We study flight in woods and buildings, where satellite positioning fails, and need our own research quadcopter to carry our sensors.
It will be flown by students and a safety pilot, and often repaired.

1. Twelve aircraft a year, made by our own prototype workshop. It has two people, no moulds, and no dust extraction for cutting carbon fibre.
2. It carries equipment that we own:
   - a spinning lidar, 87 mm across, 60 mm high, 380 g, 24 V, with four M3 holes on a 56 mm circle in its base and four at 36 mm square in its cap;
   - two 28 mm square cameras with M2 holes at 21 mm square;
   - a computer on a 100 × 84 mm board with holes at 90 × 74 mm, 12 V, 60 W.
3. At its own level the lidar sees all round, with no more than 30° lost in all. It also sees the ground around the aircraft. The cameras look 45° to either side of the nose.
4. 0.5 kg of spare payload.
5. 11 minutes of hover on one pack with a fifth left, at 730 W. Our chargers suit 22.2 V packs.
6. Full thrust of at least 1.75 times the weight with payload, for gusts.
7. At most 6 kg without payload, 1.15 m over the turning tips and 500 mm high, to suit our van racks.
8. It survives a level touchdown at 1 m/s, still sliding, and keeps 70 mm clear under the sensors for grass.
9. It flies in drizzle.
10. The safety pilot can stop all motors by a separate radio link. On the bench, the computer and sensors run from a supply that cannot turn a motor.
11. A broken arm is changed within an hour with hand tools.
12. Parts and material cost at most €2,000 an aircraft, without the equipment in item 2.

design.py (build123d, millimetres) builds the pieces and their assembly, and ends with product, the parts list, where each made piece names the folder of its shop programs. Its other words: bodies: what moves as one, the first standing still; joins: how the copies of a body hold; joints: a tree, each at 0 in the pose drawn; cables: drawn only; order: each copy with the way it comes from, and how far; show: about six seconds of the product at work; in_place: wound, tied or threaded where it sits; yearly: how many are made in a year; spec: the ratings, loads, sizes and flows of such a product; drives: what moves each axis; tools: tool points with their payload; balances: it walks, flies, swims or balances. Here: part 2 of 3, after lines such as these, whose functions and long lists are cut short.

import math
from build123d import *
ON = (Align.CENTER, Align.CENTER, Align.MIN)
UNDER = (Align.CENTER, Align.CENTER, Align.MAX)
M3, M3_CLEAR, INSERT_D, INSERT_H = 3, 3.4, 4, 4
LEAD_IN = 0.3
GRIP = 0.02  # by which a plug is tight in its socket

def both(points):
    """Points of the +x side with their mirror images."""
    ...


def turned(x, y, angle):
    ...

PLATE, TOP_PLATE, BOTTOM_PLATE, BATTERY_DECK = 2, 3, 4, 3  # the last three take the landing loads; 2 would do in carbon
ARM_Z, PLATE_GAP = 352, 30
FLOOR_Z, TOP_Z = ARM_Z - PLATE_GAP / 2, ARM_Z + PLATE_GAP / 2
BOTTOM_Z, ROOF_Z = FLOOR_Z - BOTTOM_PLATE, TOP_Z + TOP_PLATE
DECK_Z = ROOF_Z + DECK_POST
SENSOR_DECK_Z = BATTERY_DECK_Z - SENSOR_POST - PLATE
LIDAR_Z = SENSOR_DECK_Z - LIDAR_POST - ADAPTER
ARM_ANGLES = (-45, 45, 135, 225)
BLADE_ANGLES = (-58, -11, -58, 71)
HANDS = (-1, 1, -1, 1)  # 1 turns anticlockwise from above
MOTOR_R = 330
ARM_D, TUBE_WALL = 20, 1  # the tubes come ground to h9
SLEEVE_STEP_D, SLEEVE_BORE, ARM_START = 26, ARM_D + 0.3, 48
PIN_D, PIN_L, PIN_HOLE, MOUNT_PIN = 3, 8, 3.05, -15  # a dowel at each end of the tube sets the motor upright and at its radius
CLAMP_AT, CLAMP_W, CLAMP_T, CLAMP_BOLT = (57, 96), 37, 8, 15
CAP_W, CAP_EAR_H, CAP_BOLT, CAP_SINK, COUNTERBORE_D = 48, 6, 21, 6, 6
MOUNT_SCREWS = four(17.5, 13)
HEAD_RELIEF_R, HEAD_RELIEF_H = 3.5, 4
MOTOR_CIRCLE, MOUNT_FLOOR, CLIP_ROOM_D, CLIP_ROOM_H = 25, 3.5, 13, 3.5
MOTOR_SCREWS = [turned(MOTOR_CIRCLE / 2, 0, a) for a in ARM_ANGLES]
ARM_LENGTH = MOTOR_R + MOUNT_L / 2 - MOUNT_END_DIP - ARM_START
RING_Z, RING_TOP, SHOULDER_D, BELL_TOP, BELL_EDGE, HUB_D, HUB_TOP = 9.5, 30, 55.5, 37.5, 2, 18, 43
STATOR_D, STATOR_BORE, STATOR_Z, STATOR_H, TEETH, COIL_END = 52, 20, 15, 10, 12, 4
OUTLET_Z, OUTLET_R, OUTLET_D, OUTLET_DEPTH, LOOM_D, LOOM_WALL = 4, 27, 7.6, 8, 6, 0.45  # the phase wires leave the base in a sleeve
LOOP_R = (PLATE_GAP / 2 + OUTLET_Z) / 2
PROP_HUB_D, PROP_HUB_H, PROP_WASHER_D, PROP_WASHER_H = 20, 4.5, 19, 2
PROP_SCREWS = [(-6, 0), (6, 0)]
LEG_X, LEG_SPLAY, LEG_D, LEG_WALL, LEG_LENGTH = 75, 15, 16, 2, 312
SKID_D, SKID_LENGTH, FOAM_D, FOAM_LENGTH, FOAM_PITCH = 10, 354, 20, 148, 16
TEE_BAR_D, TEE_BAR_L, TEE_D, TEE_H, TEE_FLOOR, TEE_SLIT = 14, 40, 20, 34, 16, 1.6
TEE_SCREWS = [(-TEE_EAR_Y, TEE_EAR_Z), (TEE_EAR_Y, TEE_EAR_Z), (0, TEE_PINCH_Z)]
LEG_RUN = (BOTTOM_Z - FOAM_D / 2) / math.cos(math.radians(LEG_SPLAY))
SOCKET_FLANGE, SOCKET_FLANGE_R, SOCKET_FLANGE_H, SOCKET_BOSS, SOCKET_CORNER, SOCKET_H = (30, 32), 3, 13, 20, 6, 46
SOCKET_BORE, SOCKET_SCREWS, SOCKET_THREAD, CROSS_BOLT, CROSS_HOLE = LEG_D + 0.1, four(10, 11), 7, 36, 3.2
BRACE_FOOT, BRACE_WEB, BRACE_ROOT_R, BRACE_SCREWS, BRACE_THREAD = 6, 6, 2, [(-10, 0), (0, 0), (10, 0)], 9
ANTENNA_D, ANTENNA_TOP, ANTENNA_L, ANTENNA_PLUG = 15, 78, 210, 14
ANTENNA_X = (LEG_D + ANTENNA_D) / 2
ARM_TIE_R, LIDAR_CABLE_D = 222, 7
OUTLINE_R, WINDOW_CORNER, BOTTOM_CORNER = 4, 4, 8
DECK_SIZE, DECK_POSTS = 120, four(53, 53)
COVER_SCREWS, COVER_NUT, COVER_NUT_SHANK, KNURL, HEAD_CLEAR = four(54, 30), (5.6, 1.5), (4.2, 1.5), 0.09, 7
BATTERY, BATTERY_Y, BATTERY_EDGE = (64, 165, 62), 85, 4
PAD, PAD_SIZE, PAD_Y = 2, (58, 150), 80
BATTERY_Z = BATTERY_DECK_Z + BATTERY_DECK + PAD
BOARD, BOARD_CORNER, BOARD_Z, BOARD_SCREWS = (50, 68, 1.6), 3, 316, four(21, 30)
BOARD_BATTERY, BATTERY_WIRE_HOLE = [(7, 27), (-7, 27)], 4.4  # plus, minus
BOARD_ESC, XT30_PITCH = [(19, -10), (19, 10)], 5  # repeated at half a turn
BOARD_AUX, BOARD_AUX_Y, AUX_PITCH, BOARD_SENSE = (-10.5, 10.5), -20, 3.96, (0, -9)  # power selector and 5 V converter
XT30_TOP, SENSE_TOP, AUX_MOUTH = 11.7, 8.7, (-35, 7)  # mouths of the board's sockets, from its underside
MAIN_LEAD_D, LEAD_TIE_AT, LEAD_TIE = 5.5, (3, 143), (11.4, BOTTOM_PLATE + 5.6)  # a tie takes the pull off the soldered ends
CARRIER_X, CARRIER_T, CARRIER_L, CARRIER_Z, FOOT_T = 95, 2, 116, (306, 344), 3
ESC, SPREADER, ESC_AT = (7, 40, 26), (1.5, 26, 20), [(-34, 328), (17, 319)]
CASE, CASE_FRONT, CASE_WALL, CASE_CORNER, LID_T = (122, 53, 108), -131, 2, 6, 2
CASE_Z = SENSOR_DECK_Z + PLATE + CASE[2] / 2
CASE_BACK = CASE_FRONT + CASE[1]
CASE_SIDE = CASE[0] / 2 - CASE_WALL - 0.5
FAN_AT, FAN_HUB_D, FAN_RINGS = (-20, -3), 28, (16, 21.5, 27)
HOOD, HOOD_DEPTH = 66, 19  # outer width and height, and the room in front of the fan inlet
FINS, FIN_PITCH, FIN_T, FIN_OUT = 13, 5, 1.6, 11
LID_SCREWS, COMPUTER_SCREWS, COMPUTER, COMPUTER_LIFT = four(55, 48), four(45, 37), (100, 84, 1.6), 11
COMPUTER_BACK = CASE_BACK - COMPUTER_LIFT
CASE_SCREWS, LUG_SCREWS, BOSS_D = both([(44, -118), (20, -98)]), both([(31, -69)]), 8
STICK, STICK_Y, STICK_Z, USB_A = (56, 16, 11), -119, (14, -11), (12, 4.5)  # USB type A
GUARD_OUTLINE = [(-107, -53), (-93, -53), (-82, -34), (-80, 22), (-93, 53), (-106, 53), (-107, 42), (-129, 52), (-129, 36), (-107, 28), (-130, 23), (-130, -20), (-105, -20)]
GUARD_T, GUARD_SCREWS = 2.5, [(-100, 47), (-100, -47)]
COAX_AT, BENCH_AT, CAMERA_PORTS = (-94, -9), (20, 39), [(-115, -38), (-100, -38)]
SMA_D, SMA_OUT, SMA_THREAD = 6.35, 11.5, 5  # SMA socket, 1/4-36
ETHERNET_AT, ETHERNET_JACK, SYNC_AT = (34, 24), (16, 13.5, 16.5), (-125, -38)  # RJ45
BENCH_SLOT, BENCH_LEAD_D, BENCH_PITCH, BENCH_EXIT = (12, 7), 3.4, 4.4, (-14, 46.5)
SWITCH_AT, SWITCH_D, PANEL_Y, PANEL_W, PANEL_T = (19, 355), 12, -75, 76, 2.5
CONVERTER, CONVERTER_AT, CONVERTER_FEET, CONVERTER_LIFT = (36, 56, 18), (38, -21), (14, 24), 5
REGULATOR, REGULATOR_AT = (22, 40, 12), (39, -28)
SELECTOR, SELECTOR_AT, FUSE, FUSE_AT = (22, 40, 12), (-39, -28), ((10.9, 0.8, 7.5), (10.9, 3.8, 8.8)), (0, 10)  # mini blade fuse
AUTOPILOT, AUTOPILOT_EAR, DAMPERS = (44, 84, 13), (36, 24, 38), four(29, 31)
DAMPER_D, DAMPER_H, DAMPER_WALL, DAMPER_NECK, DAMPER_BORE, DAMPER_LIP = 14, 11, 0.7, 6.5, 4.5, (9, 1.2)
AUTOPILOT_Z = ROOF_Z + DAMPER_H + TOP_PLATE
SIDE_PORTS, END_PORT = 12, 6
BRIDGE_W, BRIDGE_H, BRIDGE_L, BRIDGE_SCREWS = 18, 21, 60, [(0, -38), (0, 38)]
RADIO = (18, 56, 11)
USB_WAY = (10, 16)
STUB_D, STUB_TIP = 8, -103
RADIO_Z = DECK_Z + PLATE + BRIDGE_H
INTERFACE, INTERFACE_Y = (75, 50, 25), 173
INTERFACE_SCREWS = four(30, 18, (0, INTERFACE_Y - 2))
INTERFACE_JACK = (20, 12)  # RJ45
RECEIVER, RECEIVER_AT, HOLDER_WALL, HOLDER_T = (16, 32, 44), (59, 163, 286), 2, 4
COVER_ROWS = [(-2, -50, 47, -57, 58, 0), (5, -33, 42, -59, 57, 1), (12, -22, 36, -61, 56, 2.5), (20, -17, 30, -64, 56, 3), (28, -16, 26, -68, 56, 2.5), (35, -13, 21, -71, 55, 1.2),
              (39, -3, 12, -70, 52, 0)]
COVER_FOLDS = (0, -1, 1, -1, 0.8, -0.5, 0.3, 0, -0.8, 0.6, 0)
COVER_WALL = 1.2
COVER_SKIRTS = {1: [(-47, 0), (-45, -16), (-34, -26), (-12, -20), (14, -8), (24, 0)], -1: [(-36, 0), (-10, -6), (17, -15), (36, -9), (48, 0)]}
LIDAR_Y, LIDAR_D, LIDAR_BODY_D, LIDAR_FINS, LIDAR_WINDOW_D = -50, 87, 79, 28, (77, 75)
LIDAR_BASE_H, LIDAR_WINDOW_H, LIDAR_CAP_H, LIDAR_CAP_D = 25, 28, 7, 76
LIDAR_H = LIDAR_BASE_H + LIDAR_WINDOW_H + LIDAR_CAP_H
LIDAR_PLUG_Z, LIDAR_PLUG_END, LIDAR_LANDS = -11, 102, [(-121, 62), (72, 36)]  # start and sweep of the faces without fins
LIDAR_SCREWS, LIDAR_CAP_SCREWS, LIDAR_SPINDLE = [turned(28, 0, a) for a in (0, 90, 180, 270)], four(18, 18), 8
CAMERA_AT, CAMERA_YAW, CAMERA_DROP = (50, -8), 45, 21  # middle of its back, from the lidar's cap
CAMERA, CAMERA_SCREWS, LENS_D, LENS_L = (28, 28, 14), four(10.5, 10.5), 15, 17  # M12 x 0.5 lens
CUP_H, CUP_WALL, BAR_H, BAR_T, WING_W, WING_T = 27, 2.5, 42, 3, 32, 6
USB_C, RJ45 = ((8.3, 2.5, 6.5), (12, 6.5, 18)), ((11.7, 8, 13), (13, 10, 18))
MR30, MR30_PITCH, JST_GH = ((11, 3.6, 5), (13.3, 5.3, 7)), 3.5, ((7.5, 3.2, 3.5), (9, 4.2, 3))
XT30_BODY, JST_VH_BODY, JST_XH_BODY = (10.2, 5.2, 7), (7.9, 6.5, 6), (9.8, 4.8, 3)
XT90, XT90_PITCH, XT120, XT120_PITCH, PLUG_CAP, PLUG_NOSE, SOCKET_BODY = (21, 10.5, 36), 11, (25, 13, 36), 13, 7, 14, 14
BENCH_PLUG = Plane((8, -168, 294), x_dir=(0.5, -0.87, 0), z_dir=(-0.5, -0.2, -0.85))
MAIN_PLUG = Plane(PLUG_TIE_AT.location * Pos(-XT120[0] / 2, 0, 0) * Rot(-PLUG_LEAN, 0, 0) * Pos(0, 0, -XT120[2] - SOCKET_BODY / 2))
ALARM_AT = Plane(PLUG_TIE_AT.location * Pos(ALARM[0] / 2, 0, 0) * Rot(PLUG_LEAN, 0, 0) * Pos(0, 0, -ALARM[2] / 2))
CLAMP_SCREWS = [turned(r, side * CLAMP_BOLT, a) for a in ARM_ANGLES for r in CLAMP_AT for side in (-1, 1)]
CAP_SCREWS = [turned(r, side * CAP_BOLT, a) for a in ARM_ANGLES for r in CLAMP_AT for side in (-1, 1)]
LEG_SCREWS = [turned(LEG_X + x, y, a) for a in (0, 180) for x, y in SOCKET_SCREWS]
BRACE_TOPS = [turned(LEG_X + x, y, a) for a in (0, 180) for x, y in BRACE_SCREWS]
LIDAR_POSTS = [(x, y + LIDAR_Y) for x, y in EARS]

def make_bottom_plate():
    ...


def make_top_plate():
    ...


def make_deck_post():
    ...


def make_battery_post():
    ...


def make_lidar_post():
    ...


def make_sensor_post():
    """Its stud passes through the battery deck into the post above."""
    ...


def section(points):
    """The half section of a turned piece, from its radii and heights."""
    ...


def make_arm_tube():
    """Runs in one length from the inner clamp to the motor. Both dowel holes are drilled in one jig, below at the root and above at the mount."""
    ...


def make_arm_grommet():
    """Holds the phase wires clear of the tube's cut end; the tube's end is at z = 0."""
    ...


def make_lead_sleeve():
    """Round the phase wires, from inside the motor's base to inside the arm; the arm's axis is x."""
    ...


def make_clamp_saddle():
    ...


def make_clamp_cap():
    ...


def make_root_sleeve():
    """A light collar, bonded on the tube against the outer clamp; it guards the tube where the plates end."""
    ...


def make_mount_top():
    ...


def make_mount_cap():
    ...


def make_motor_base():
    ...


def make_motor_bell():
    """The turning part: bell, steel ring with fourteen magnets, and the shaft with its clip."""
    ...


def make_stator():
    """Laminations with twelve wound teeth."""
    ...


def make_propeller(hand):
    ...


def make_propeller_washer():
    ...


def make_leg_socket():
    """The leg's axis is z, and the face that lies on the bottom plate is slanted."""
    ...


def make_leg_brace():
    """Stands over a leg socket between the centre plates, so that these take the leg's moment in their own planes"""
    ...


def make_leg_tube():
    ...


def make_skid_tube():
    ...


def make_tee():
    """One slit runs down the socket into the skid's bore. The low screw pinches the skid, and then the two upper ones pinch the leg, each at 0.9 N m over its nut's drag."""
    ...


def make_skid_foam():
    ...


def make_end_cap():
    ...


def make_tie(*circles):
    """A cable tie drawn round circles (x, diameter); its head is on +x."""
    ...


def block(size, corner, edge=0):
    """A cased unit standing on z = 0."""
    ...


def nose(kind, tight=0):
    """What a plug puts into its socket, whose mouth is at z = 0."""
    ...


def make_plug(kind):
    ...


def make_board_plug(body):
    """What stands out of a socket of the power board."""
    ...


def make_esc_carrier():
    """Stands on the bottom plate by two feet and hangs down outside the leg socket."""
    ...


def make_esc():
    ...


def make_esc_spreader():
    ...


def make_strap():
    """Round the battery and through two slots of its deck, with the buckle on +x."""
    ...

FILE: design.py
# ---------------------------------------------------------------- computer; heights count from the middle of its case
def make_computer_case():
    w, depth, h = CASE
    front, back = Plane.XZ.offset(-CASE_FRONT), Plane.XZ.offset(-CASE_BACK)
    with BuildPart() as part:
        with BuildSketch(back):
            RectangleRounded(w, h, CASE_CORNER)
        extrude(amount=depth)
        chamfer(part.edges().group_by(Axis.Y)[0], 1)
        with BuildSketch(back):
            RectangleRounded(w - 2 * CASE_WALL, h - 2 * CASE_WALL, CASE_CORNER - CASE_WALL)
        extrude(amount=depth - CASE_WALL, mode=Mode.SUBTRACT)
        # raised rib and panel of the front
        with BuildSketch(front):
            with Locations((21, -4)):
                SlotOverall(66, 3, rotation=90)
            with Locations((47, 0)):
                RectangleRounded(20, h - 10, 2)
        extrude(amount=1.5)
        # fan inlet
        with BuildSketch(front):
            with Locations(FAN_AT):
                for radius in reversed(FAN_RINGS):
                    Circle(radius + 3)
                    Circle(radius, mode=Mode.SUBTRACT)
                for angle in (30, 90, 150):
                    Rectangle(70, 3, rotation=angle, mode=Mode.SUBTRACT)
            with Locations(BENCH_AT):
                SlotOverall(*BENCH_SLOT, rotation=90)
        extrude(amount=-CASE_WALL, mode=Mode.SUBTRACT)
        with BuildSketch(front):
            with Locations(FAN_AT):
                Circle(FAN_HUB_D / 2)
        extrude(amount=1)
        # hood that keeps rain off the fan inlet, open below
        with BuildSketch(front):
            with Locations(FAN_AT):
                Rectangle(HOOD, HOOD)
            with Locations((FAN_AT[0], FAN_AT[1] - CASE_WALL)):
                Rectangle(HOOD - 2 * CASE_WALL, HOOD, mode=Mode.SUBTRACT)
        extrude(amount=HOOD_DEPTH)
        with BuildSketch(front.offset(HOOD_DEPTH)):
            with Locations(FAN_AT):
                Rectangle(HOOD, HOOD)
        extrude(amount=CASE_WALL)
        # outlet louvres, with a fin between each two
        levels = [(k - (FINS - 1) / 2) * FIN_PITCH for k in range(FINS)]
        for z in levels:
            with BuildSketch(Plane.XY.offset(z - FIN_T / 2)):
                out = FIN_OUT - 2 * (z / levels[-1]) ** 2
                Polygon((-w / 2 + 1, CASE_FRONT + 2), (-w / 2 + 1, CASE_FRONT + 16), (-w / 2 - out, CASE_FRONT + 6), (-w / 2 - out, CASE_FRONT + 2), align=None)
            extrude(amount=FIN_T)
        with Locations(*[(-w / 2, CASE_FRONT + 17, z + FIN_PITCH / 2) for z in levels[:-1]]):
            Box(3 * CASE_WALL, 24, FIN_PITCH - FIN_T - 0.6, mode=Mode.SUBTRACT)
        # bosses for lid, deck and guard
        with BuildSketch(back):
            with Locations(*LID_SCREWS):
                Circle(BOSS_D / 2 + 0.5)
        extrude(amount=9)
        with Locations(*[(x, y, -h / 2) for x, y in CASE_SCREWS]):
            Cylinder(BOSS_D / 2, 7, align=ON)
            Cylinder(INSERT_D / 2, 7, align=ON, mode=Mode.SUBTRACT)
        with Locations(Plane.YZ.offset(w / 2)), Locations(*GUARD_SCREWS):
            Cylinder(BOSS_D / 2, 7, align=UNDER)
            Cylinder(INSERT_D / 2, 7, align=UNDER, mode=Mode.SUBTRACT)
        with Locations(Plane.ZX.offset(CASE_BACK)), Locations(*[(z, x) for x, z in LID_SCREWS]):
            Cylinder(INSERT_D / 2, 9, align=UNDER, mode=Mode.SUBTRACT)
        # ports, and room for two screw heads of the deck
        with BuildSketch(Plane.YZ.offset(w / 2)):
            with Locations(*[(STICK_Y, z) for z in STICK_Z]):
                RectangleRounded(USB_A[0] + 2, USB_A[1] + 2, 1)
            with Locations((CASE_BACK, COAX_AT[1])):  # open to the back, so that the SMA socket slides in with the computer
                SlotCenterToCenter(2 * (CASE_BACK - COAX_AT[0]), SMA_D + 1.6)
        extrude(amount=-CASE_WALL, mode=Mode.SUBTRACT)
        with BuildSketch(Plane.YZ.offset(-w / 2)):
            with Locations(*CAMERA_PORTS):
                RectangleRounded(USB_C[1][0] + 4, USB_C[1][1] + 2, 1)
            with Locations(SYNC_AT):
                Circle(3)
        extrude(amount=CASE_WALL, mode=Mode.SUBTRACT)
        with Locations(*[(x, y, -h / 2) for x, y in LIDAR_POSTS[:2]]):
            Cylinder(3.5, CASE_WALL, align=ON, mode=Mode.SUBTRACT)
    return part.part


def make_computer_lid():
    """Carries the computer; its two lugs are screwed to the bottom plate."""
    back, top = Plane.XZ.offset(-CASE_BACK), BOTTOM_Z - CASE_Z
    with BuildPart() as part:
        with BuildSketch(back):
            RectangleRounded(CASE[0], CASE[2], CASE_CORNER)
            with Locations(*LID_SCREWS):
                Circle(M3_CLEAR / 2, mode=Mode.SUBTRACT)
            with Locations((0, -36)):
                RectangleRounded(56, 12, 4, mode=Mode.SUBTRACT)
            with Locations(ETHERNET_AT):
                RectangleRounded(ETHERNET_JACK[0] + 2, ETHERNET_JACK[1] + 2, 1, mode=Mode.SUBTRACT)
            with Locations(BENCH_EXIT):
                SlotOverall(*BENCH_SLOT, rotation=90, mode=Mode.SUBTRACT)
        extrude(amount=-LID_T)
        with BuildSketch(back):
            with Locations(*COMPUTER_SCREWS):
                Circle(BOSS_D / 2)
                Circle(INSERT_D / 2, mode=Mode.SUBTRACT)
        extrude(amount=COMPUTER_LIFT)
        for x, y in LUG_SCREWS:
            with BuildSketch(Plane.YZ.offset(x)):
                Polygon((CASE_BACK + 1, top - 25), (y + 5, top - 8), (y + 5, top), (CASE_BACK + 1, top), align=None)
            extrude(amount=5, both=True)
            with Locations((x, y, top)):
                Cylinder(INSERT_D / 2, 7, align=UNDER, mode=Mode.SUBTRACT)
    return part.part


def camera_ports():
    return [Plane((-CASE_SIDE, y, z), x_dir=(0, 1, 0), z_dir=(-1, 0, 0)).location for y, z in CAMERA_PORTS]


def ethernet_port():
    return Pos(ETHERNET_AT[0], COMPUTER_BACK + ETHERNET_JACK[2], ETHERNET_AT[1]) * Rot(-90, 0, 0)


def make_computer():
    """Carrier board, processor module, cooling fins, blower and ports."""
    board, edge = COMPUTER_BACK, CASE_SIDE
    face = Plane.XZ.offset(COMPUTER[2] - board)
    with BuildPart() as part:
        with BuildSketch(Plane.XZ.offset(-board)):
            RectangleRounded(*COMPUTER[:2], 3)
            with Locations(*COMPUTER_SCREWS):
                Circle(1.6, mode=Mode.SUBTRACT)
        extrude(amount=COMPUTER[2])
        with BuildSketch(face):
            with Locations((-16, 0)):
                Rectangle(68, 58)
        extrude(amount=12)
        with BuildSketch(face.offset(12)):
            with Locations((-20, 0)), GridLocations(0, FIN_PITCH, 1, FINS - 1):
                Rectangle(60, 1.2)
        extrude(amount=12)
        with BuildSketch(face.offset(24)):
            with Locations(FAN_AT):
                RectangleRounded(60, 60, 6)
        extrude(amount=12)
        with BuildSketch(face.offset(36)):
            with Locations(FAN_AT):
                Circle(28)
                Circle(FAN_HUB_D / 2, mode=Mode.SUBTRACT)
        extrude(amount=-9, mode=Mode.SUBTRACT)
        with BuildSketch(face):
            with Locations((edge, 0)):
                Rectangle(18, 50, align=(Align.MAX, Align.CENTER))
            with Locations((-edge, CAMERA_PORTS[0][1])):
                Rectangle(10, 7, align=(Align.MIN, Align.CENTER))
        extrude(amount=36.5)
        with BuildSketch(Plane.YZ.offset(edge)):
            with Locations(*[(STICK_Y, z) for z in STICK_Z]):
                Rectangle(*USB_A)
        extrude(amount=-9, mode=Mode.SUBTRACT)
        with BuildSketch(Plane.YZ.offset(edge)):
            with Locations(COAX_AT):
                Circle(SMA_D / 2)
        extrude(amount=SMA_OUT)
        with Locations(*camera_ports()):
            add(nose(USB_C), mode=Mode.SUBTRACT)
        with Locations(ethernet_port()):
            Box(*ETHERNET_JACK, align=UNDER)
            add(nose(RJ45), mode=Mode.SUBTRACT)
    return part.part


def make_plug_guard():
    """Steadies the two USB sticks against knocks and vibration."""
    side = Plane.YZ.offset(CASE[0] / 2)
    with BuildPart() as part:
        with BuildSketch(side):
            Polygon(*GUARD_OUTLINE, align=None)
        extrude(amount=GUARD_T)
        for z in STICK_Z:
            for rise, w, h, turn in ((0, 26, 21, 0), (6, 27, 23, 4), (13, 21, 16, 0)):
                with BuildSketch(side.offset(GUARD_T - 1 + rise)):
                    with Locations((STICK_Y - rise % 13 / 3, z)):
                        RectangleRounded(w, h, 4, rotation=turn)
            loft(ruled=True)
        with BuildSketch(side):
            with Locations(*[(STICK_Y, z) for z in STICK_Z]):
                RectangleRounded(STICK[1] + 0.4, STICK[2] + 0.4, 2)
            with Locations(COAX_AT):
                Circle(SMA_D / 2 + 0.8)
            with Locations(*GUARD_SCREWS):
                Circle(M3_CLEAR / 2)
        extrude(amount=20, mode=Mode.SUBTRACT)
    return part.part


def make_usb_stick():
    with BuildPart() as part:
        with BuildSketch(Plane.YZ):
            RectangleRounded(*STICK[1:], 2)
        extrude(amount=STICK[0])
        chamfer(part.edges().group_by(Axis.X)[-1], 1.5)
        with BuildSketch(Plane.YZ):
            Rectangle(USB_A[0] + GRIP, USB_A[1] + GRIP)
        extrude(amount=-12)
    return part.part


def make_switch_panel():
    with BuildPart() as part:
        with Locations((0, PANEL_Y, 0)):
            Box(PANEL_W, PANEL_T, PLATE_GAP - 0.5, align=(Align.CENTER, Align.MIN, Align.MIN))
            Box(PANEL_W, 11, FOOT_T, align=(Align.CENTER, Align.MIN, Align.MIN))
        with Locations(*LUG_SCREWS):
            Cylinder(M3_CLEAR / 2, FOOT_T, align=ON, mode=Mode.SUBTRACT)
        with Locations((SWITCH_AT[0], PANEL_Y, SWITCH_AT[1] - FLOOR_Z)):
            Cylinder(SWITCH_D / 2 + 0.1, 3 * PANEL_T, rotation=(90, 0, 0), mode=Mode.SUBTRACT)
    return part.part


def make_arming_switch():
    with BuildPart() as part:
        Cylinder(7, 2.5, align=ON)
        fillet(part.edges().sort_by(Axis.Z)[-1], 1.5)
        Cylinder(SWITCH_D / 2, 11, align=UNDER)
    return part.part


# ---------------------------------------------------------------- radios and cover
def make_radio_bridge():
    with BuildPart() as part:
        with BuildSketch(Plane.YZ):
            Rectangle(BRIDGE_L + 28, FOOT_T, align=(Align.CENTER, Align.MIN))
            Trapezoid(BRIDGE_L + 6, BRIDGE_H, 82, align=(Align.CENTER, Align.MIN))
            Trapezoid(BRIDGE_L + 1, BRIDGE_H - 2.5, 82, align=(Align.CENTER, Align.MIN), mode=Mode.SUBTRACT)
        extrude(amount=BRIDGE_W / 2, both=True)
        with BuildSketch():
            RectangleRounded(*USB_WAY, 2)
        extrude(amount=BRIDGE_H, mode=Mode.SUBTRACT)
        with Locations(*BRIDGE_SCREWS):
            Hole(M3_CLEAR / 2)
    return part.part


def make_data_radio():
    """Its SMA socket looks forward, and its USB socket down through the bridge."""
    with BuildPart() as part:
        add(block(RADIO, 2, 2))
        with BuildSketch(Plane.XZ.offset(RADIO[1] / 2)):
            with Locations((0, RADIO[2] / 2)):
                Circle(SMA_D / 2)
        extrude(amount=6)
        add(nose(USB_C), rotation=(180, 0, 90), mode=Mode.SUBTRACT)
    return part.part


def make_stub_antenna():
    with BuildPart() as part:
        Cylinder(STUB_D / 2, -STUB_TIP - RADIO[1] / 2, align=ON)
        fillet(part.edges().sort_by(Axis.Z)[-1], 1.5)
        Cylinder(SMA_D / 2, 7, align=ON, mode=Mode.SUBTRACT)
    return part.part


def cover_section(row, wall=0):
    """One level of the tent; with a wall, that of the room in it."""
    z, x0, x1, y0, y1, depth = row
    x0, x1, y0, y1 = x0 + wall, x1 - wall, y0 + 1.5 * wall, y1 - wall
    xs = [x0 + (x1 - x0) * u for u in (0.2, 0.5, 0.8)]
    ys = [y0 + (y1 - y0) * (0.06 + 0.088 * k) for k in range(len(COVER_FOLDS))]
    points = [(x, y0) for x in xs] + [(x1 + depth * fold, y) for y, fold in zip(ys, COVER_FOLDS)]
    points += [(x, y1) for x in reversed(xs)] + [(x0 + depth * fold / 2, y) for y, fold in zip(reversed(ys), COVER_FOLDS)]
    with BuildSketch(Plane.XY.offset(z - wall)) as face:
        with BuildLine():
            add(Edge.make_spline([(x, y, 0) for x, y in points], periodic=True, parameters=list(range(len(points) + 1))))
        make_face()
    return face.sketch


def make_rain_cover():
    """Has screws of its own, and lifts off over the deck's screws and the antenna."""
    half = DECK_SIZE / 2
    with BuildPart() as part:
        loft([cover_section(row) for row in COVER_ROWS])
        split(bisect_by=Plane.XY.offset(COVER_WALL / 2))
        with BuildSketch():
            RectangleRounded(DECK_SIZE + 2 * (COVER_WALL + 0.3), DECK_SIZE, OUTLINE_R)
        extrude(amount=COVER_WALL)
        loft([cover_section(row, COVER_WALL) for row in COVER_ROWS], mode=Mode.SUBTRACT)
        for side, skirt in COVER_SKIRTS.items():
            with BuildSketch(Plane.YZ.offset(side * (half + 0.3 + COVER_WALL / 2))):
                Polygon(*skirt, align=None)
            extrude(amount=COVER_WALL / 2, both=True)
        with Locations(*DECK_POSTS):
            Hole(HEAD_CLEAR / 2)
        with Locations(*COVER_SCREWS):
            Hole(M3_CLEAR / 2)
        with BuildSketch(Plane.XZ.offset(half - 8)):
            SlotCenterToCenter(2 * BRIDGE_H + RADIO[2], STUB_D + 0.8, rotation=90)
        extrude(amount=20, mode=Mode.SUBTRACT)
    return part.part


def autopilot_ports():
    """Sockets of the four controllers, then of serial link, battery sensors, supply, arming switch and receiver."""
    w, l, h = (size / 2 for size in AUTOPILOT)
    sides = [(s * w, s * y) for s in (1, -1) for y in (-SIDE_PORTS, SIDE_PORTS)] + [(w, -2 * SIDE_PORTS), (-w, 0)]
    ends = [(END_PORT, -l), (-END_PORT, -l), (END_PORT, l)]
    return [*(Plane((x, y, h), x_dir=(0, x, 0), z_dir=(x, 0, 0)).location for x, y in sides), *(Plane((x, y, h), x_dir=(-y, 0, 0), z_dir=(0, y, 0)).location for x, y in ends)]


def make_autopilot():
    with BuildPart() as part:
        add(block(AUTOPILOT, 5, 2))
        with Locations(*autopilot_ports()):
            add(nose(JST_GH), mode=Mode.SUBTRACT)
    return part.part


def interface_port():
    return Pos(INTERFACE_JACK[0], -INTERFACE[1] / 2, INTERFACE_JACK[1]) * Rot(90, 0, 0)


def make_interface_box():
    with BuildPart() as part:
        add(block(INTERFACE, 4))
        chamfer(part.edges().group_by(Axis.Z)[0], 1.5)
        with Locations(*[(x, y - INTERFACE_Y, INTERFACE[2]) for x, y in INTERFACE_SCREWS]):
            Hole(M3 / 2, 8)
        with Locations(interface_port()):
            add(nose(RJ45), mode=Mode.SUBTRACT)
    return part.part


def make_receiver_holder():
    """Hangs from the tail by two screws of the interface box; the receiver drops in from above."""
    (w, l, h), (x, y, z) = RECEIVER, RECEIVER_AT
    floor, screws = z - FLOOR_Z, INTERFACE_SCREWS[1::2]
    inner = x - w / 2 - 0.2
    with BuildPart() as part:
        with BuildSketch():
            (screw_x, front), (_, rear), half = *screws, l / 2 + HOLDER_WALL
            Polygon((screw_x - 6, front - 6), (inner, y - half), (inner, y + half), (screw_x + 6, rear + 6), (screw_x - 6, rear + 6), align=None)
            with Locations(*screws):
                Circle(M3_CLEAR / 2, mode=Mode.SUBTRACT)
        extrude(amount=HOLDER_T)
        with Locations((inner, y, floor - HOLDER_WALL)):
            Box(HOLDER_T, l + 2 * HOLDER_WALL, HOLDER_WALL - floor, align=(Align.MAX, Align.CENTER, Align.MIN))
        with Locations((x, y, floor - HOLDER_WALL)):
            add(block((w + 0.4 + 2 * HOLDER_WALL, l + 0.4 + 2 * HOLDER_WALL, 16), 3))
        with Locations((x, y, floor)):
            Box(w + 0.4, l + 0.4, h, align=ON, mode=Mode.SUBTRACT)
    return part.part


def make_receiver():
    """Safety receiver and telemetry, with a stub and a whip antenna."""
    w, l, h = RECEIVER
    with BuildPart() as part:
        add(block(RECEIVER, 2, 2))
        with Locations((0, l / 2, 19)):
            Cylinder(4.5, 30, rotation=(-90, 0, 0), align=ON)
        with Locations(Plane((w / 2 - 1, l / 2 - 4, 23), z_dir=(1, 0.2, 0.33))):
            Cylinder(0.8, 32, align=ON)
            with Locations((0, 0, 30)):
                Cylinder(1.8, 9, align=ON)
        with Locations(Plane((w / 2 - 1, l / 2 - 4, 34), z_dir=(1, 0, -0.1))):
            Cone(3, 1, 17, align=ON)
    return part.part


# ---------------------------------------------------------------- lidar and cameras; heights count from the lidar's mounting face
def make_lidar_base():
    with BuildPart() as part:
        Cylinder(LIDAR_BODY_D / 2, LIDAR_BASE_H, align=UNDER)
        with BuildSketch(Plane.XZ) as fin:
            Polygon((LIDAR_BODY_D / 2 - 2, 0), (LIDAR_BODY_D / 2 - 2, -LIDAR_BASE_H), (LIDAR_BODY_D / 2 + 0.5, -LIDAR_BASE_H), (LIDAR_D / 2, -8), (LIDAR_D / 2, 0), align=None)
        rib = extrude(amount=1.6, both=True, mode=Mode.PRIVATE)
        for angle in (360 * k / LIDAR_FINS for k in range(LIDAR_FINS)):
            if all((angle - start) % 360 > sweep for start, sweep in LIDAR_LANDS):
                add(rib, rotation=(0, 0, angle))
        for start, sweep in LIDAR_LANDS:
            revolve(fin.sketch.rotate(Axis.Z, start), Axis.Z, sweep)
        with Locations((0, 0, -LIDAR_BASE_H)):
            Cylinder(35, 16, align=ON, mode=Mode.SUBTRACT)
        # spindle and the turret motor's stator
        Cylinder(LIDAR_SPINDLE / 2, LIDAR_H - LIDAR_CAP_H, align=UNDER)
        Cylinder(16, 17, align=UNDER)
        with Locations(*LIDAR_SCREWS):
            Hole(M3 / 2, 7)
    return part.part


def make_lidar_window():
    (upper, lower), top, low = LIDAR_WINDOW_D, -LIDAR_BASE_H, -LIDAR_BASE_H - LIDAR_WINDOW_H
    with BuildPart() as part:
        revolve(section([(upper / 2, top), (upper / 2 - 2, top), (lower / 2 - 2, low), (lower / 2, low)]), Axis.Z)
    return part.part


def make_lidar_cap():
    with BuildPart() as part:
        with Locations((0, 0, -LIDAR_H)):
            Cylinder(LIDAR_CAP_D / 2, LIDAR_CAP_H, align=ON)
        chamfer(part.edges().sort_by(Axis.Z)[0], 0.8)
        with Locations(*[(x, y, -LIDAR_H) for x, y in LIDAR_CAP_SCREWS]):
            Cylinder(M3 / 2, 6, align=ON, mode=Mode.SUBTRACT)
    return part.part


def make_lidar_turret():
    """Rotor cup, optical block and two lenses"""
    with BuildPart() as part:
        with Locations((0, 0, -11)):
            Cylinder(20, 12, align=UNDER)
            Cylinder(16.5, 6, align=UNDER, mode=Mode.SUBTRACT)
        with Locations((0, 0, -21)):
            Cylinder(32, 3, align=UNDER)
        with Locations((0, 0, -24)):
            Box(46, 36, 28, align=UNDER)
        with Locations((-11.5, -18, -38), (11.5, -18, -38)):
            Cylinder(10.5, 6, rotation=(90, 0, 0), align=ON)
        Hole(LIDAR_SPINDLE / 2 + 0.03)
    return part.part


def make_lidar_plug():
    start = LIDAR_D / 2
    with BuildPart() as part:
        revolve(section([(0, start), (6, start), (6, 72), (7.5, 73), (7.5, 88), (6, 90), (4.5, LIDAR_PLUG_END), (0, LIDAR_PLUG_END)]), Axis.Z)
    return part.part


def camera_plane(side):
    """The back of a camera, from the middle of the lidar's cap; z is its line of sight."""
    yaw = math.radians(CAMERA_YAW)
    return Plane((side * CAMERA_AT[0], CAMERA_AT[1], -CAMERA_DROP), x_dir=(math.cos(yaw), side * math.sin(yaw), 0), z_dir=(side * math.sin(yaw), -math.cos(yaw), 0))


def make_camera_bar():
    """A cup under the lidar with a wing for each camera, tied by a rail."""
    with BuildPart() as part:
        Cylinder(LIDAR_CAP_D / 2, CUP_H, align=UNDER)
        wing = [camera_plane(1).from_local_coords((u, 0, -WING_T / 2)) for u in (-WING_W / 2, WING_W / 2)]
        with BuildSketch():
            Polygon(*both([(p.X, p.Y) for p in wing] + [(30, 20)]), align=None)
        extrude(amount=-BAR_T)
        with BuildSketch(Plane.XY.offset(-BAR_H)):
            Polygon(*both([(24, -8), *((p.X, p.Y) for p in wing), (24, 8)]), align=None)
        extrude(amount=BAR_T)
        for side in (-1, 1):
            with BuildSketch(camera_plane(side)):
                Rectangle(WING_W, BAR_H)
            extrude(amount=-WING_T)
            with Locations((side * 35, 0, -BAR_H)):
                Box(24, BAR_T, BAR_H, align=ON)
        with Locations((0, 0, -BAR_T)):
            Cylinder(LIDAR_CAP_D / 2 - CUP_WALL, CUP_H - BAR_T, align=UNDER, mode=Mode.SUBTRACT)
        with Locations(*LIDAR_CAP_SCREWS):
            Hole(M3_CLEAR / 2)
        with Locations((0, 0, -18)), PolarLocations(LIDAR_CAP_D / 2, 3, start_angle=-115, angular_range=75), Locations(Rot(0, 90, 0)):
            Cylinder(3.5, 10, mode=Mode.SUBTRACT)
        for side in (-1, 1):
            with Locations(camera_plane(side)), Locations(*CAMERA_SCREWS):
                Cylinder(1.5, WING_T, align=UNDER, mode=Mode.SUBTRACT)
    return part.part


def make_camera():
    with BuildPart() as part:
        add(block(CAMERA, 2))
        with Locations((0, 0, CAMERA[2])):
            Cylinder(9, 5, align=ON)
            Cylinder(6, LENS_L, align=ON)
        with Locations((0, 0, CAMERA[2] + LENS_L)):
            Cylinder(LENS_D / 2, 8, align=UNDER)
            Cone(4, LENS_D / 2 - 1.2, 2, align=UNDER, mode=Mode.SUBTRACT)
        with Locations((0, 0, CAMERA[2] + LENS_L - 8)):
            Sphere(7.2, mode=Mode.ADD, arc_size1=50)
        with Locations(*CAMERA_SCREWS):
            Hole(1.1)
    return part.part


# ---------------------------------------------------------------- standard parts
def make_screw(d, length, button=False):
    """ISO 7380 with a button head, else ISO 4762."""
    head_d, head_h, key = (5.7, 1.65, 2) if button else {2: (3.8, 2, 1.5), 3: (5.5, 3, 2.5)}[d]
    with BuildPart() as part:
        Cylinder(head_d / 2, head_h, align=ON)
        fillet(part.edges().sort_by(Axis.Z)[-1], 1.3 if button else 0.2)
        with BuildSketch(Plane.XY.offset(head_h)):
            RegularPolygon(key / 2, 6, major_radius=False)
        extrude(amount=-0.6 * head_h, mode=Mode.SUBTRACT)
        Cylinder(d / 2, length, align=UNDER)
    return part.part


def make_nut(d, flats, height, collar=0):
    with BuildPart() as part:
        with BuildSketch():
            RegularPolygon(flats / 2, 6, major_radius=False)
        extrude(amount=height)
        if collar:
            Cylinder(flats / 2 - 0.15, height + collar, align=ON)
        Hole(d / 2)
    return part.part


def make_insert(d):
    with BuildPart() as part:
        Cylinder((d + 1) / 2, INSERT_H, align=UNDER)
        Hole(d / 2)
    return part.part


def make_dowel():
    """ISO 2338."""
    with BuildPart() as part:
        Cylinder(PIN_D / 2, PIN_L, align=ON)
        chamfer(part.edges().filter_by(GeomType.CIRCLE), LEAD_IN)
    return part.part


def make_cover_nut():
    with BuildPart() as part:
        Cylinder(COVER_NUT[0] / 2, COVER_NUT[1], align=ON)
        Cylinder((COVER_NUT_SHANK[0] + KNURL) / 2, COVER_NUT_SHANK[1], align=UNDER)
        Hole(M3 / 2)
    return part.part


def make_damper():
    """A hollow silicone ball, buttoned into a plate at each end; its middle is at z = 0."""
    (lip_d, lip_h), end = DAMPER_LIP, DAMPER_H / 2
    neck, lip, bore, top = DAMPER_NECK / 2, lip_d / 2, DAMPER_BORE / 2, end + TOP_PLATE
    with BuildPart() as part:
        with BuildSketch(Plane.XZ):
            Circle(DAMPER_D / 2)
            Rectangle(DAMPER_D, DAMPER_H, mode=Mode.INTERSECT)
            Circle(DAMPER_D / 2 - DAMPER_WALL, mode=Mode.SUBTRACT)
            for side in (-1, 1):
                button = [(bore, end - DAMPER_WALL), (lip, end - DAMPER_WALL), (lip, end), (neck, end), (neck, top), (lip, top), (neck, top + lip_h), (bore, top + lip_h)]
                Polygon(*[(r, side * z) for r, z in button[::side]], align=None)
            split(bisect_by=Plane.YZ)
        revolve(axis=Axis.Z)
    return part.part


# ---------------------------------------------------------------- places
FLIP, ALONG_X, TO_NOSE, TO_TAIL = Rot(180, 0, 0), Rot(0, 90, 0), Rot(90, 0, 0), Rot(-90, 0, 0)
ARMS = [Pos(0, 0, ARM_Z) * Rot(0, 0, a) for a in ARM_ANGLES]
MOUNTS = [arm * Pos(MOTOR_R, 0, 0) for arm in ARMS]
MOTORS = [mount * Pos(0, 0, PLATE_GAP / 2) for mount in MOUNTS]
ROTORS = [motor * Rot(0, 0, blade - a) for motor, blade, a in zip(MOTORS, BLADE_ANGLES, ARM_ANGLES)]
SIDES = [Rot(0, 0, 0), Rot(0, 0, 180)]
LEGS = [side * Pos(LEG_X, 0, BOTTOM_Z) * Rot(0, -LEG_SPLAY, 0) for side in SIDES]
TEES = [leg * Pos(0, 0, -LEG_RUN) for leg in LEGS]
ESCS = [side * Pos(CARRIER_X + CARRIER_T, y, z) for side in SIDES for y, z in ESC_AT]
CASE_AT, LIDAR_AT = Pos(0, 0, CASE_Z), Pos(0, LIDAR_Y, LIDAR_Z)
BAR_AT = LIDAR_AT * Pos(0, 0, -LIDAR_H)
CAMERAS = [BAR_AT * camera_plane(1).location, BAR_AT * camera_plane(-1).location * Rot(0, 0, -90)]
ANTENNA_AT = LEGS[0] * Pos(ANTENNA_X, 0, -ANTENNA_TOP)
PORTS = [Pos(0, 0, AUTOPILOT_Z) * port for port in autopilot_ports()]
USB_PLUGS = [*(CASE_AT * port for port in camera_ports()), Pos(0, 0, RADIO_Z) * Rot(180, 0, 90)]
ETHERNET_PLUGS = [CASE_AT * ethernet_port(), Pos(0, INTERFACE_Y, BOTTOM_Z - INTERFACE[2]) * interface_port()]
COAX_PLUG = CASE_AT * Pos(CASE_SIDE + SMA_OUT - SMA_THREAD, *COAX_AT) * ALONG_X


def down(points, z):
    """Places of screws that go in from above, or of nuts and inserts that face up."""
    return [Pos(x, y, z) for x, y in points]


def up(points, z):
    return [place * FLIP for place in down(points, z)]


def point(place, x=0, y=0, z=0):
    return (place * Pos(x, y, z)).position


def way(place, x=0, y=0, z=0):
    return point(place, x, y, z) - place.position


# ---------------------------------------------------------------- wiring
# Rails:
#   22.2 V, 37 to 42 A in hover, 103 A for seconds: battery, XT120 pair (the hard disconnect), twisted 10 AWG to J1 of the power board, shunts
#   22.2 V, 24 A at most each: J2 to J5 (XT30), 16 AWG to the four 40 A speed controllers; unfused, since one open feed would drop the aircraft
#   12 V 8 A: J6 (7.5 A fuse F1), power selector, converter, computer
#   bench, 18 to 26 V from a supply or a spare pack: XT90, the selector's fuse and second inlet, the converters of computer and lidar; its pins are dead in flight, and it can't run a motor
#   5 V 3 A: J7 (fuse F2), regulator, autopilot, which feeds the receiver and reads current and voltage at J9
#   24 V 1.5 A: the same power selector, converter, interface box, lidar cable, lidar and its turret motor
# The pack has no cut-off, which would drop the aircraft: the cell alarm warns, and the autopilot lands on low voltage. Up to the board it is unfused.
# Each motor: three 18 AWG phase wires from an MR30 plug in its controller through the arm; it is sensorless and brakes electrically.
# Each controller limits its phase current to 24 A, also on a full pack of 25.2 V and in throttle steps, and takes its signal from an autopilot output.
# The arming switch and the receiver's motor cut stop all four.
# Heading comes from the computer's lidar and camera odometry, by the serial link; the autopilot's magnetometer only finds north before the motors start.
# Cameras: USB 3 from the computer. Lidar: Ethernet, time pulse and frame trigger. Autopilot: serial stick. Data radio: USB stick.
def lead(d, finish, *corners, bend=1000, place=Location()):
    """A cable along straight runs; each corner is rounded as widely as its runs allow, up to the radius bend."""
    points = [point(place, *c) for c in corners]
    runs = [b - a for a, b in zip(points, points[1:])]
    turns = [0, *(math.tan(math.radians(a.get_angle(b)) / 2) for a, b in zip(runs, runs[1:])), 0]
    through = [(points[0], runs[0])]
    for k in range(1, len(runs)):
        radius = min(bend, runs[k - 1].length / (turns[k - 1] + turns[k]), runs[k].length / (turns[k] + turns[k + 1]))
        before, after = runs[k - 1].normalized(), runs[k].normalized()
        start, end = points[k] - before * radius * turns[k], points[k] + after * radius * turns[k]
        if (start - through[-1][0]).length > 1:
            through.append((start, before))
        if turns[k] > 0.6:
            middle = (start + end) / 2
            through.append((middle + (points[k] - middle).normalized() * radius * (1 - 1 / math.hypot(1, turns[k])), before + after))
        if (end - through[-1][0]).length > 1:
            through.append((end, after))
    if (points[-1] - through[-1][0]).length > 1:
        through.append((points[-1], runs[-1]))
    else:
        through[-1] = (points[-1], runs[-1])
    return {"d": d, "finish": finish, "through": [["frame", [round(v, 2) for v in p], [round(v, 3) for v in w.normalized()]] for p, w in through]}


def twin(d, apart, *corners, bend=1000):
    """A red and a black lead side by side."""
    return [lead(d, colour, *[Vector(*c) + Vector(*apart) * side / 2 for c in corners], bend=bend) for side, colour in ((1, RED), (-1, BLACK))]


def port_end(k, out=0):
    """Where a lead leaves its plug in the autopilot, or a point further out."""
    return point(PORTS[k], z=JST_GH[1][2] + out)

def drive_leads(k, half):
    """Supply, signal and phase wires of one controller; k is 0 at the front of the +x side and 1 at its rear, and the second half is the first turned round."""
    (y, z), s, arm, side = ESC_AT[k], 2 * k - 1, ARMS[k], SIDES[half]
    x, top = CARRIER_X + CARRIER_T + ESC[0] / 2, z + ESC[2] / 2
    leads = [lead(1.6, "white rubber", port_end(k), port_end(k, 14), (74, s * 20, PORT_Z + 5 * k), (x, y + s * 13, TOP_Z + 12), (x, y + s * 13, top), bend=14, place=side)]
    for n, colour in enumerate((RED, BLACK)[::s]):
        (px, py), apart = BOARD_ESC[k], n - 0.5
        end = y - s * 11 + apart * 3.2
        leads.append(lead(3, colour, (px, py + apart * XT30_PITCH, XT30_END), (px, py + apart * XT30_PITCH, SUPPLY_Z), (44, s * 6.5 + apart * 3.2, SUPPLY_Z),
                          (72, s * 6.5 + apart * 3.2, SUPPLY_Z), (x, end, top + 15 + 5 * k), (x, end, top), bend=10, place=side))
    for n, (across, rise) in zip((-1, 0, 1), PHASES):
        start, run, out, high = y - s * n * MR30_PITCH, 14 - across, OUTLET_R + LOOP_R - rise, 2 * LOOP_R - rise
        loop = [point(arm, MOTOR_R + r, s * across, h) for r, h in ((out, rise), (out, high), (OUTLET_R - OUTLET_DEPTH, high))]
        leads.append(lead(2.3, BLACK, (x, start, top + MR30[1][2]), (x, start, ARM_Z + 6 + rise), (54, s * run, ARM_Z + 2 + rise), (run - across * math.sqrt(2), s * run, ARM_Z + rise),
                          *loop, bend=11.5 + across, place=side))
    return leads


RED, BLACK, BOARD_TOP = "red rubber", "black rubber", BOARD_Z + BOARD[2]
PHASES = [turned(1.35, 0, angle) for angle in (210, 90, -30)]  # the three wires in their bundle
STICK_END, XT30_END, SUPPLY_Z = CASE[0] / 2 + 0.5 + STICK[0], BOARD_Z + XT30_TOP + XT30_BODY[2], FLOOR_Z + BRACE_FOOT + 4.6
AUX_END, AUX_Z, PORT_Z = AUX_MOUTH[0] - JST_VH_BODY[2], BOARD_Z + AUX_MOUTH[1], AUTOPILOT_Z + AUTOPILOT[2] / 2
CONVERTER_TOP, SELECTOR_TOP = SENSOR_DECK_Z + PLATE + CONVERTER_LIFT + CONVERTER[2], BATTERY_Z - PAD + SELECTOR[2]
INTERFACE_Z, BATTERY_END, LID_LOW = BOTTOM_Z - INTERFACE[2], BATTERY_Y + BATTERY[1] / 2, CASE_Z - 36
SOCKET_END, INTERFACE_FRONT = XT120[2] + SOCKET_BODY, INTERFACE_Y - INTERFACE[1] / 2
TWIST_FROM, TWIST_PITCH = 45, 64


def twist(s):
    """One turn of a battery lead round the other, which keeps their field away from the autopilot."""
    radius = MAIN_LEAD_D / 2 + 0.4
    turn = [turned(s * radius, 0, 45 * k) for k in range(9)]
    return [(u, TWIST_FROM + TWIST_PITCH * k / 8, FLOOR_Z + MAIN_LEAD_D + 0.6 + v) for k, (u, v) in enumerate(turn)]


def battery_leads():
    """Board to plug, socket to battery, the bench plug's leads and the balance lead."""
    main, bench, alarm = MAIN_PLUG.location, BENCH_PLUG.location, ALARM_AT.location
    leads = [lead(4.5, "dark grey rubber", (28, BATTERY_END, 264), (32, BATTERY_END + 14, 264), point(alarm, z=-26), point(alarm))]
    for (x, y), s, colour in zip(BOARD_BATTERY, (1, -1), (RED, BLACK)):
        pin, bench_pin, apart = s * XT120_PITCH / 2, s * XT90_PITCH / 2, s * BENCH_PITCH / 2
        inlet_z, exit_z, terminal = CASE_Z + BENCH_AT[1] - apart, CASE_Z + BENCH_EXIT[1] - apart, (SELECTOR_AT[0] - 5 + apart, -43)
        tied = [(LEAD_TIE_AT[0] + s * LEAD_TIE[0] / 4, LEAD_TIE_AT[1] + along, FLOOR_Z + MAIN_LEAD_D / 2 + 0.05) for along in (-16, 20)]
        leads += [
            lead(MAIN_LEAD_D, colour, (x, y, BOARD_TOP), (s * 3, y - 4, FLOOR_Z + MAIN_LEAD_D + 1.5), *twist(s), *tied, (10 + s * 3, 219 - s * 3, 345), (13 + s * 2, 219 - s * 4, 287 - s * 2),
                 point(main, pin, s * 2, -22 + s * 3), point(main, pin), bend=18),
            lead(MAIN_LEAD_D, colour, (-22 + s * 3, BATTERY_END, 256), (-22 + s * 3, BATTERY_END + 19, 256), (-14 + s * 4, BATTERY_END + 20 - 4 * s, 196 + 3 * s),
                 point(main, pin, 0, SOCKET_END + 32), point(main, pin, 0, SOCKET_END), bend=26),
            lead(BENCH_LEAD_D, colour, (*terminal, SELECTOR_TOP), (*terminal, 280 - apart / 2), (BENCH_EXIT[0], -62, exit_z), (BENCH_EXIT[0], -101, exit_z), (BENCH_AT[0], -116, inlet_z),
                 (BENCH_AT[0], CASE_FRONT - 12, inlet_z), point(bench, bench_pin, 0, -18), point(bench, bench_pin), bend=12),
        ]
    return leads


def rail_leads():
    """The inputs of selector and converters, then the outputs of 12, 24 and 5 V"""
    inlet, front, regulator_top = CONVERTER_AT[0] - CONVERTER[0] / 2 + 4, CONVERTER_AT[1] - CONVERTER[1] / 2, BATTERY_Z - PAD + REGULATOR[2]
    (to_12, to_5), apart, across = BOARD_AUX, (AUX_PITCH, 0, 0), SELECTOR_TOP - 4
    return [
        *twin(2, apart, (to_12, AUX_MOUTH[0], AUX_Z), (to_12, AUX_END - 8, AUX_Z), (-34, -43, 276), (-34, -43, SELECTOR_TOP), bend=7),
        *twin(2, (0, 2.4, 0), (SELECTOR_AT[0] + SELECTOR[0] / 2, -35, across), (inlet, -35, across), (inlet, -35, CONVERTER_TOP), bend=9),
        *twin(2, (0, 2.4, 0), (SELECTOR_AT[0] + SELECTOR[0] / 2, -41, across), (2 - inlet, -41, across), (2 - inlet, -41, CONVERTER_TOP), bend=6),
        *twin(2, apart, (to_5, AUX_MOUTH[0], AUX_Z), (to_5, AUX_END - 8, AUX_Z), (33, -42, 266), (33, -42, regulator_top), bend=7),
        *twin(2.2, (0, 0, 2.4), (26, front, LID_LOW), (26, -62, LID_LOW), (18, -72, LID_LOW), (18, COMPUTER_BACK, LID_LOW)),
        *twin(1.8, (2, 0, 0), (2 - inlet, -22, CONVERTER_TOP), (2 - inlet, -22, 264), (-34, -20, 316), (-34, 90, 317), (-22, 122, 318), (-22, INTERFACE_FRONT, 318), bend=15),
        *twin(1.6, (2.4, 0, 0), (44, -42, regulator_top), (44, -42, 268), (END_PORT, -56, 302), port_end(6, 11), port_end(6), bend=9),
    ]


def autopilot_leads():
    """From the board's sensors, the arming switch, the receiver and the computer's serial stick; all hang slack, so that they don't bridge the dampers."""
    (x, z), stick_z, under = SWITCH_AT, CASE_Z + STICK_Z[1], ROOF_Z + DAMPER_H / 2
    return [
        lead(2.4, "white rubber", (*BOARD_SENSE, BOARD_Z + SENSE_TOP + JST_XH_BODY[2]), (*BOARD_SENSE, 342), (9, 2, 357), (0, 0, under), (-48, 0, under), port_end(5, 23), port_end(5)),
        lead(2, RED, (x, PANEL_Y + 11, z), (x, -50, z), (-END_PORT, -51, z), port_end(7, 10), port_end(7), bend=8),
        lead(2.2, BLACK, (RECEIVER_AT[0], RECEIVER_AT[1] - RECEIVER[1] / 2, 322), (RECEIVER_AT[0], 126, 322), (54, 114, 350), port_end(8, 47), port_end(8), bend=12),
        *[lead(2.6, "yellow rubber", (STICK_END, STICK_Y + 2 * s, stick_z), (STICK_END + 17 + 3 * s, STICK_Y + 2 * s, stick_z), (126 + 4 * s, -88 + 5 * s, 308),
               (106 + 4 * s, -68 + 4 * s, 378), (66, -38 + 2 * s, 387), point(PORTS[4], 2 * s, 0, 18), point(PORTS[4], 2 * s, 0, JST_GH[1][2])) for s in (-1, 1)],
    ]


def radio_leads():
    """USB to the data radio, and the coaxial lead of the leg's antenna."""
    stick_z, under = CASE_Z + STICK_Z[0], DECK_Z - 9
    return [
        lead(3, "light grey rubber", (STICK_END, STICK_Y, stick_z), (STICK_END + 13, STICK_Y, stick_z), (STICK_END + 10, STICK_Y - 4, 317), (88, -124, 334),
             (62, -96, 347), (50, -78, under), (0, 0, under), point(USB_PLUGS[2], z=USB_C[1][2]), bend=16),
        lead(4, "blue rubber", point(COAX_PLUG, z=ANTENNA_PLUG), point(COAX_PLUG, z=ANTENNA_PLUG + 10), (116, COAX_AT[0], 248), (122, -24, 264), point(ANTENNA_AT, 0, -3, 11), bend=24),
    ]


def sensor_leads():
    """Lidar cable, Ethernet, time pulse, frame trigger and the two cameras."""
    plug_y, plug_z, box_z = LIDAR_Y + LIDAR_PLUG_END, LIDAR_Z + LIDAR_PLUG_Z, INTERFACE_Z + 13
    over_arm = [point(ARMS[1], ARM_TIE_R - 22 * s, 26 * s, (ARM_D + LIDAR_CABLE_D) / 2 + 0.2) for s in (-1, 0, 1)]
    (near, far), net, (front, rear, _), usb = ETHERNET_PLUGS, RJ45[1][2], USB_PLUGS, USB_C[1][2]
    sockets, sync = [point(view, 0, -CAMERA[1] / 2, 7) for view in CAMERAS], (SYNC_AT[0], CASE_Z + SYNC_AT[1])
    return [
        lead(LIDAR_CABLE_D, BLACK, (0, plug_y, plug_z), (0, plug_y + 30, plug_z), (92, 114, 172), (176, 128, 238), *over_arm, (84, 192, box_z), (INTERFACE[0] / 2, 192, box_z)),
        lead(4, "blue rubber", point(near, z=net), point(near, z=net + 16), (34, -10, 317), (34, 70, 317), point(far, z=net + 22), point(far, z=net), bend=30),
        lead(3, BLACK, (0, 30, plug_z + 7), (0, 36, 198), (0, 86, 212), (0, 60, LID_LOW), (0, COMPUTER_BACK, LID_LOW)),
        lead(2, BLACK, (-CASE_SIDE, *sync), (-69, *sync), (-66, -122, 199), (-54, -84, 201), (-LIDAR_D / 2 - 10, LIDAR_Y, plug_z + 4), (-LIDAR_D / 2, LIDAR_Y, plug_z + 4), bend=9),
        lead(4, BLACK, point(rear, z=usb), point(rear, z=usb + 15), (-104, -108, 174), point(CAMERAS[1], 0, -42, 7), sockets[1]),
        lead(4, BLACK, point(front, z=usb), point(front, z=usb + 14), (-106, -120, 170), (-94, -28, 98), (-24, -30, 100), (14, -38, 86), point(CAMERAS[0], 0, -31, 7), sockets[0]),
    ]


# ---------------------------------------------------------------- lists for the product
def copies(name, count=1, k=0):
    """Names of the k-th set of copies of a piece."""
    return [f"{name}-{k * count + n + 1}" for n in range(count)]


def put(names, direction=(0, 0, 1), travel=30):
    return {"put": names, "from": [round(v, 5) for v in direction], "travel": travel}


def made(name, material, finish):
    return {name: {"folder": name.lower().replace(" ", "_").replace("-", "_"), "material": material, "finish": finish}}


def bought(name, what, finish, material, grams, **more):
    return {name: {"bought": what, "finish": finish, "material": material, "grams": grams, **more}}


def tapped(points, z0, z1):
    return [{"male": False, "d": M3, "pitch": 0.5, "from": [x, y, z0], "to": [x, y, z1]} for x, y in points]


def sma(male, start, end):
    return {"male": male, "d": SMA_D, "pitch": 0.706, "from": list(start), "to": list(end)}


def propeller(k):
    return f"{'Left' if HANDS[k] > 0 else 'Right'} propeller-{k // 2 + 1}"


def rotor_copies(k):
    return [f"Motor bell-{k + 1}", f"Propeller washer-{k + 1}", propeller(k), *copies("Propeller screw", 2, k)]


def arm_steps(k):
    one, below, inward = lambda name: copies(name, 1, k), (0, 0, -1), way(ARMS[k], x=-1)
    inner, outer = copies("Arm grommet", 2, k)
    return [
        {"group": f"tube {k + 1}", "steps": [{"put": one("Arm tube")}, put(one("Root sleeve"), inward, 130), put([inner], inward), put([outer], -inward)]},
        {"group": f"arm {k + 1}", "steps": [
            {"put": one("Mount top")}, put(one("Mount pin")), put(one("Motor base") + one("Stator") + one("Motor bell")), put(copies("Motor screw", 4, k), below),
            put([f"@tube {k + 1}"], below), put(one("Mount cap"), below), put(copies("Mount screw", 4, k), below), {"put": one("Lead sleeve"), "in_place": "threaded"}]},
    ]


def leg_steps(k):
    one, leg = lambda name: copies(name, 1, k), LEGS[k]
    foams, caps = copies("Skid foam", 2, k), copies("End cap", 2, k)
    return [
        {"group": f"leg {k + 1}", "steps": [
            {"put": one("T-fitting")}, put(one("Skid tube"), way(leg, y=1), 220), put(one("Leg tube"), way(leg, z=1), 40), put(copies("Tee screw", 3, k), way(leg, x=1)), put(copies("Tee nut", 3, k), way(leg, x=-1)),
            *[put([pair[n]], way(leg, y=1 - 2 * n), 170) for pair in (foams, caps) for n in (0, 1)]]},
        put([f"@leg {k + 1}"], way(leg, z=-1), 50), put(one("Cross bolt"), way(leg, y=-1), 35), put(one("Cross nut"), way(leg, y=1), 12),
    ]


if __name__ == "__main__":
    button = {length: make_screw(M3, length, True) for length in (6, 8, 10, 12, 20)}
    socket = {length: make_screw(M3, length) for length in (8, 16, 20, 25)}
    nut, insert, camera_screw, camera_insert = make_nut(M3, 5.5, 2.4, 1.6), make_insert(M3), make_screw(2, 18), make_insert(2)
    saddle, cap, sleeve, arm_tube, mount_top, mount_cap = make_clamp_saddle(), make_clamp_cap(), make_root_sleeve(), make_arm_tube(), make_mount_top(), make_mount_cap()
    base, bell, stator, dowel, bung, loom = make_motor_base(), make_motor_bell(), make_stator(), make_dowel(), make_arm_grommet(), make_lead_sleeve()
    left, right, washer = make_propeller(1), make_propeller(-1), make_propeller_washer()
    leg_socket, leg_tube, skid, tee, foam, end_cap = make_leg_socket(), make_leg_tube(), make_skid_tube(), make_tee(), make_skid_foam(), make_end_cap()
    deck_post, battery_post, sensor_post, lidar_post = make_deck_post(), make_battery_post(), make_sensor_post(), make_lidar_post()
    carrier, esc, spreader, strap, brace, cover_nut = make_esc_carrier(), make_esc(), make_esc_spreader(), make_strap(), make_leg_brace(), make_cover_nut()
    usb_plug, ethernet_plug, phase_plug, signal_plug = make_plug(USB_C), make_plug(RJ45), make_plug(MR30), make_plug(JST_GH)
    supply_plug, converter_plug = make_board_plug(XT30_BODY), make_board_plug(JST_VH_BODY)
    damper, stick, camera = make_damper(), make_usb_stick(), make_camera()
    antenna_tie, leg_tie = make_tie((0, LEG_D), (ANTENNA_X, ANTENNA_D)), make_tie((0, LEG_D))
    deck, board_face = DECK_Z + PLATE, COMPUTER_BACK - COMPUTER[2]
    assembly = Compound(children=[
        Pos(0, 0, BOTTOM_Z) * make_bottom_plate(),  # Bottom plate-1
        Pos(0, 0, TOP_Z) * make_top_plate(),  # Top plate-1
        *[arm * Pos(r, 0, 0) * Rot(0, 0, 90) * TO_TAIL * saddle for arm in ARMS for r in CLAMP_AT],  # Clamp saddle
        *[arm * Pos(r, 0, 0) * Rot(0, 0, 90) * TO_NOSE * cap for arm in ARMS for r in CLAMP_AT],  # Clamp cap
        *[at * button[10] for at in up(CLAMP_SCREWS, BOTTOM_Z)],  # Saddle screw
        *[at * socket[16] for at in down(CLAMP_SCREWS, TOP_Z - CAP_SINK)],  # Clamp screw
        *[at * button[8] for at in down(CAP_SCREWS, ROOF_Z)],  # Top plate screw
        *[arm * ALONG_X * sleeve for arm in ARMS],  # Root sleeve
        *[arm * Pos(ARM_START, 0, 0) * ALONG_X * arm_tube for arm in ARMS],  # Arm tube
        *[arm * Pos(CLAMP_AT[0], 0, -PLATE_GAP / 2) * dowel for arm in ARMS],  # Saddle pin
        *[at * Pos(MOUNT_PIN, 0, -PIN_L) * dowel for at in MOTORS],  # Mount pin
        *[arm * Pos(r, 0, 0) * Rot(0, turn, 0) * bung for arm in ARMS for r, turn in ((ARM_START, -90), (ARM_START + ARM_LENGTH, 90))],  # Arm grommet
        *[at * loom for at in MOUNTS],  # Lead sleeve
        *[at * mount_top for at in MOUNTS],  # Mount top
        *[at * FLIP * mount_cap for at in MOUNTS],  # Mount cap
        *[mount * at * socket[20] for mount in MOUNTS for at in up(MOUNT_SCREWS, HEAD_RELIEF_H - PLATE_GAP / 2)],  # Mount screw
        *[motor * at * socket[8] for motor in MOTORS for at in up(MOTOR_SCREWS, -MOUNT_FLOOR)],  # Motor screw
        *[at * base for at in MOTORS],  # Motor base
        *[at * Pos(0, 0, STATOR_Z) * stator for at in MOTORS],  # Stator
        *[at * bell for at in ROTORS],  # Motor bell
        *[at * Pos(0, 0, HUB_TOP) * left for at, hand in zip(ROTORS, HANDS) if hand > 0],  # Left propeller
        *[at * Pos(0, 0, HUB_TOP) * right for at, hand in zip(ROTORS, HANDS) if hand < 0],  # Right propeller
        *[at * Pos(0, 0, HUB_TOP + PROP_HUB_H) * washer for at in ROTORS],  # Propeller washer
        *[rotor * at * button[12] for rotor in ROTORS for at in down(PROP_SCREWS, HUB_TOP + PROP_HUB_H + PROP_WASHER_H)],  # Propeller screw
        *[at * leg_socket for at in LEGS],  # Leg socket
        *[side * Pos(LEG_X, 0, FLOOR_Z) * brace for side in SIDES],  # Leg brace
        *[at * socket[16] for at in down(LEG_SCREWS, FLOOR_Z + BRACE_FOOT)],  # Socket screw
        *[at * button[10] for at in down(BRACE_TOPS, ROOF_Z)],  # Brace screw
        *[at * Pos(0, 0, TEE_FLOOR) * leg_tube for at in TEES],  # Leg tube
        *[at * Pos(0, -SOCKET_BOSS / 2, -CROSS_BOLT) * TO_NOSE * socket[25] for at in LEGS],  # Cross bolt
        *[at * Pos(0, SOCKET_BOSS / 2, -CROSS_BOLT) * TO_TAIL * nut for at in LEGS],  # Cross nut
        *[at * tee for at in TEES],  # T-fitting
        *[at * Pos(TEE_BAR_D / 2, y, z) * ALONG_X * button[20] for at in TEES for y, z in TEE_SCREWS],  # Tee screw
        *[at * Pos(-TEE_BAR_D / 2, y, z) * ALONG_X * FLIP * nut for at in TEES for y, z in TEE_SCREWS],  # Tee nut
        *[at * TO_TAIL * Pos(0, 0, -SKID_LENGTH / 2) * skid for at in TEES],  # Skid tube
        *[at * end * Pos(0, 0, TEE_BAR_L / 2) * foam for at in TEES for end in (TO_TAIL, TO_NOSE)],  # Skid foam
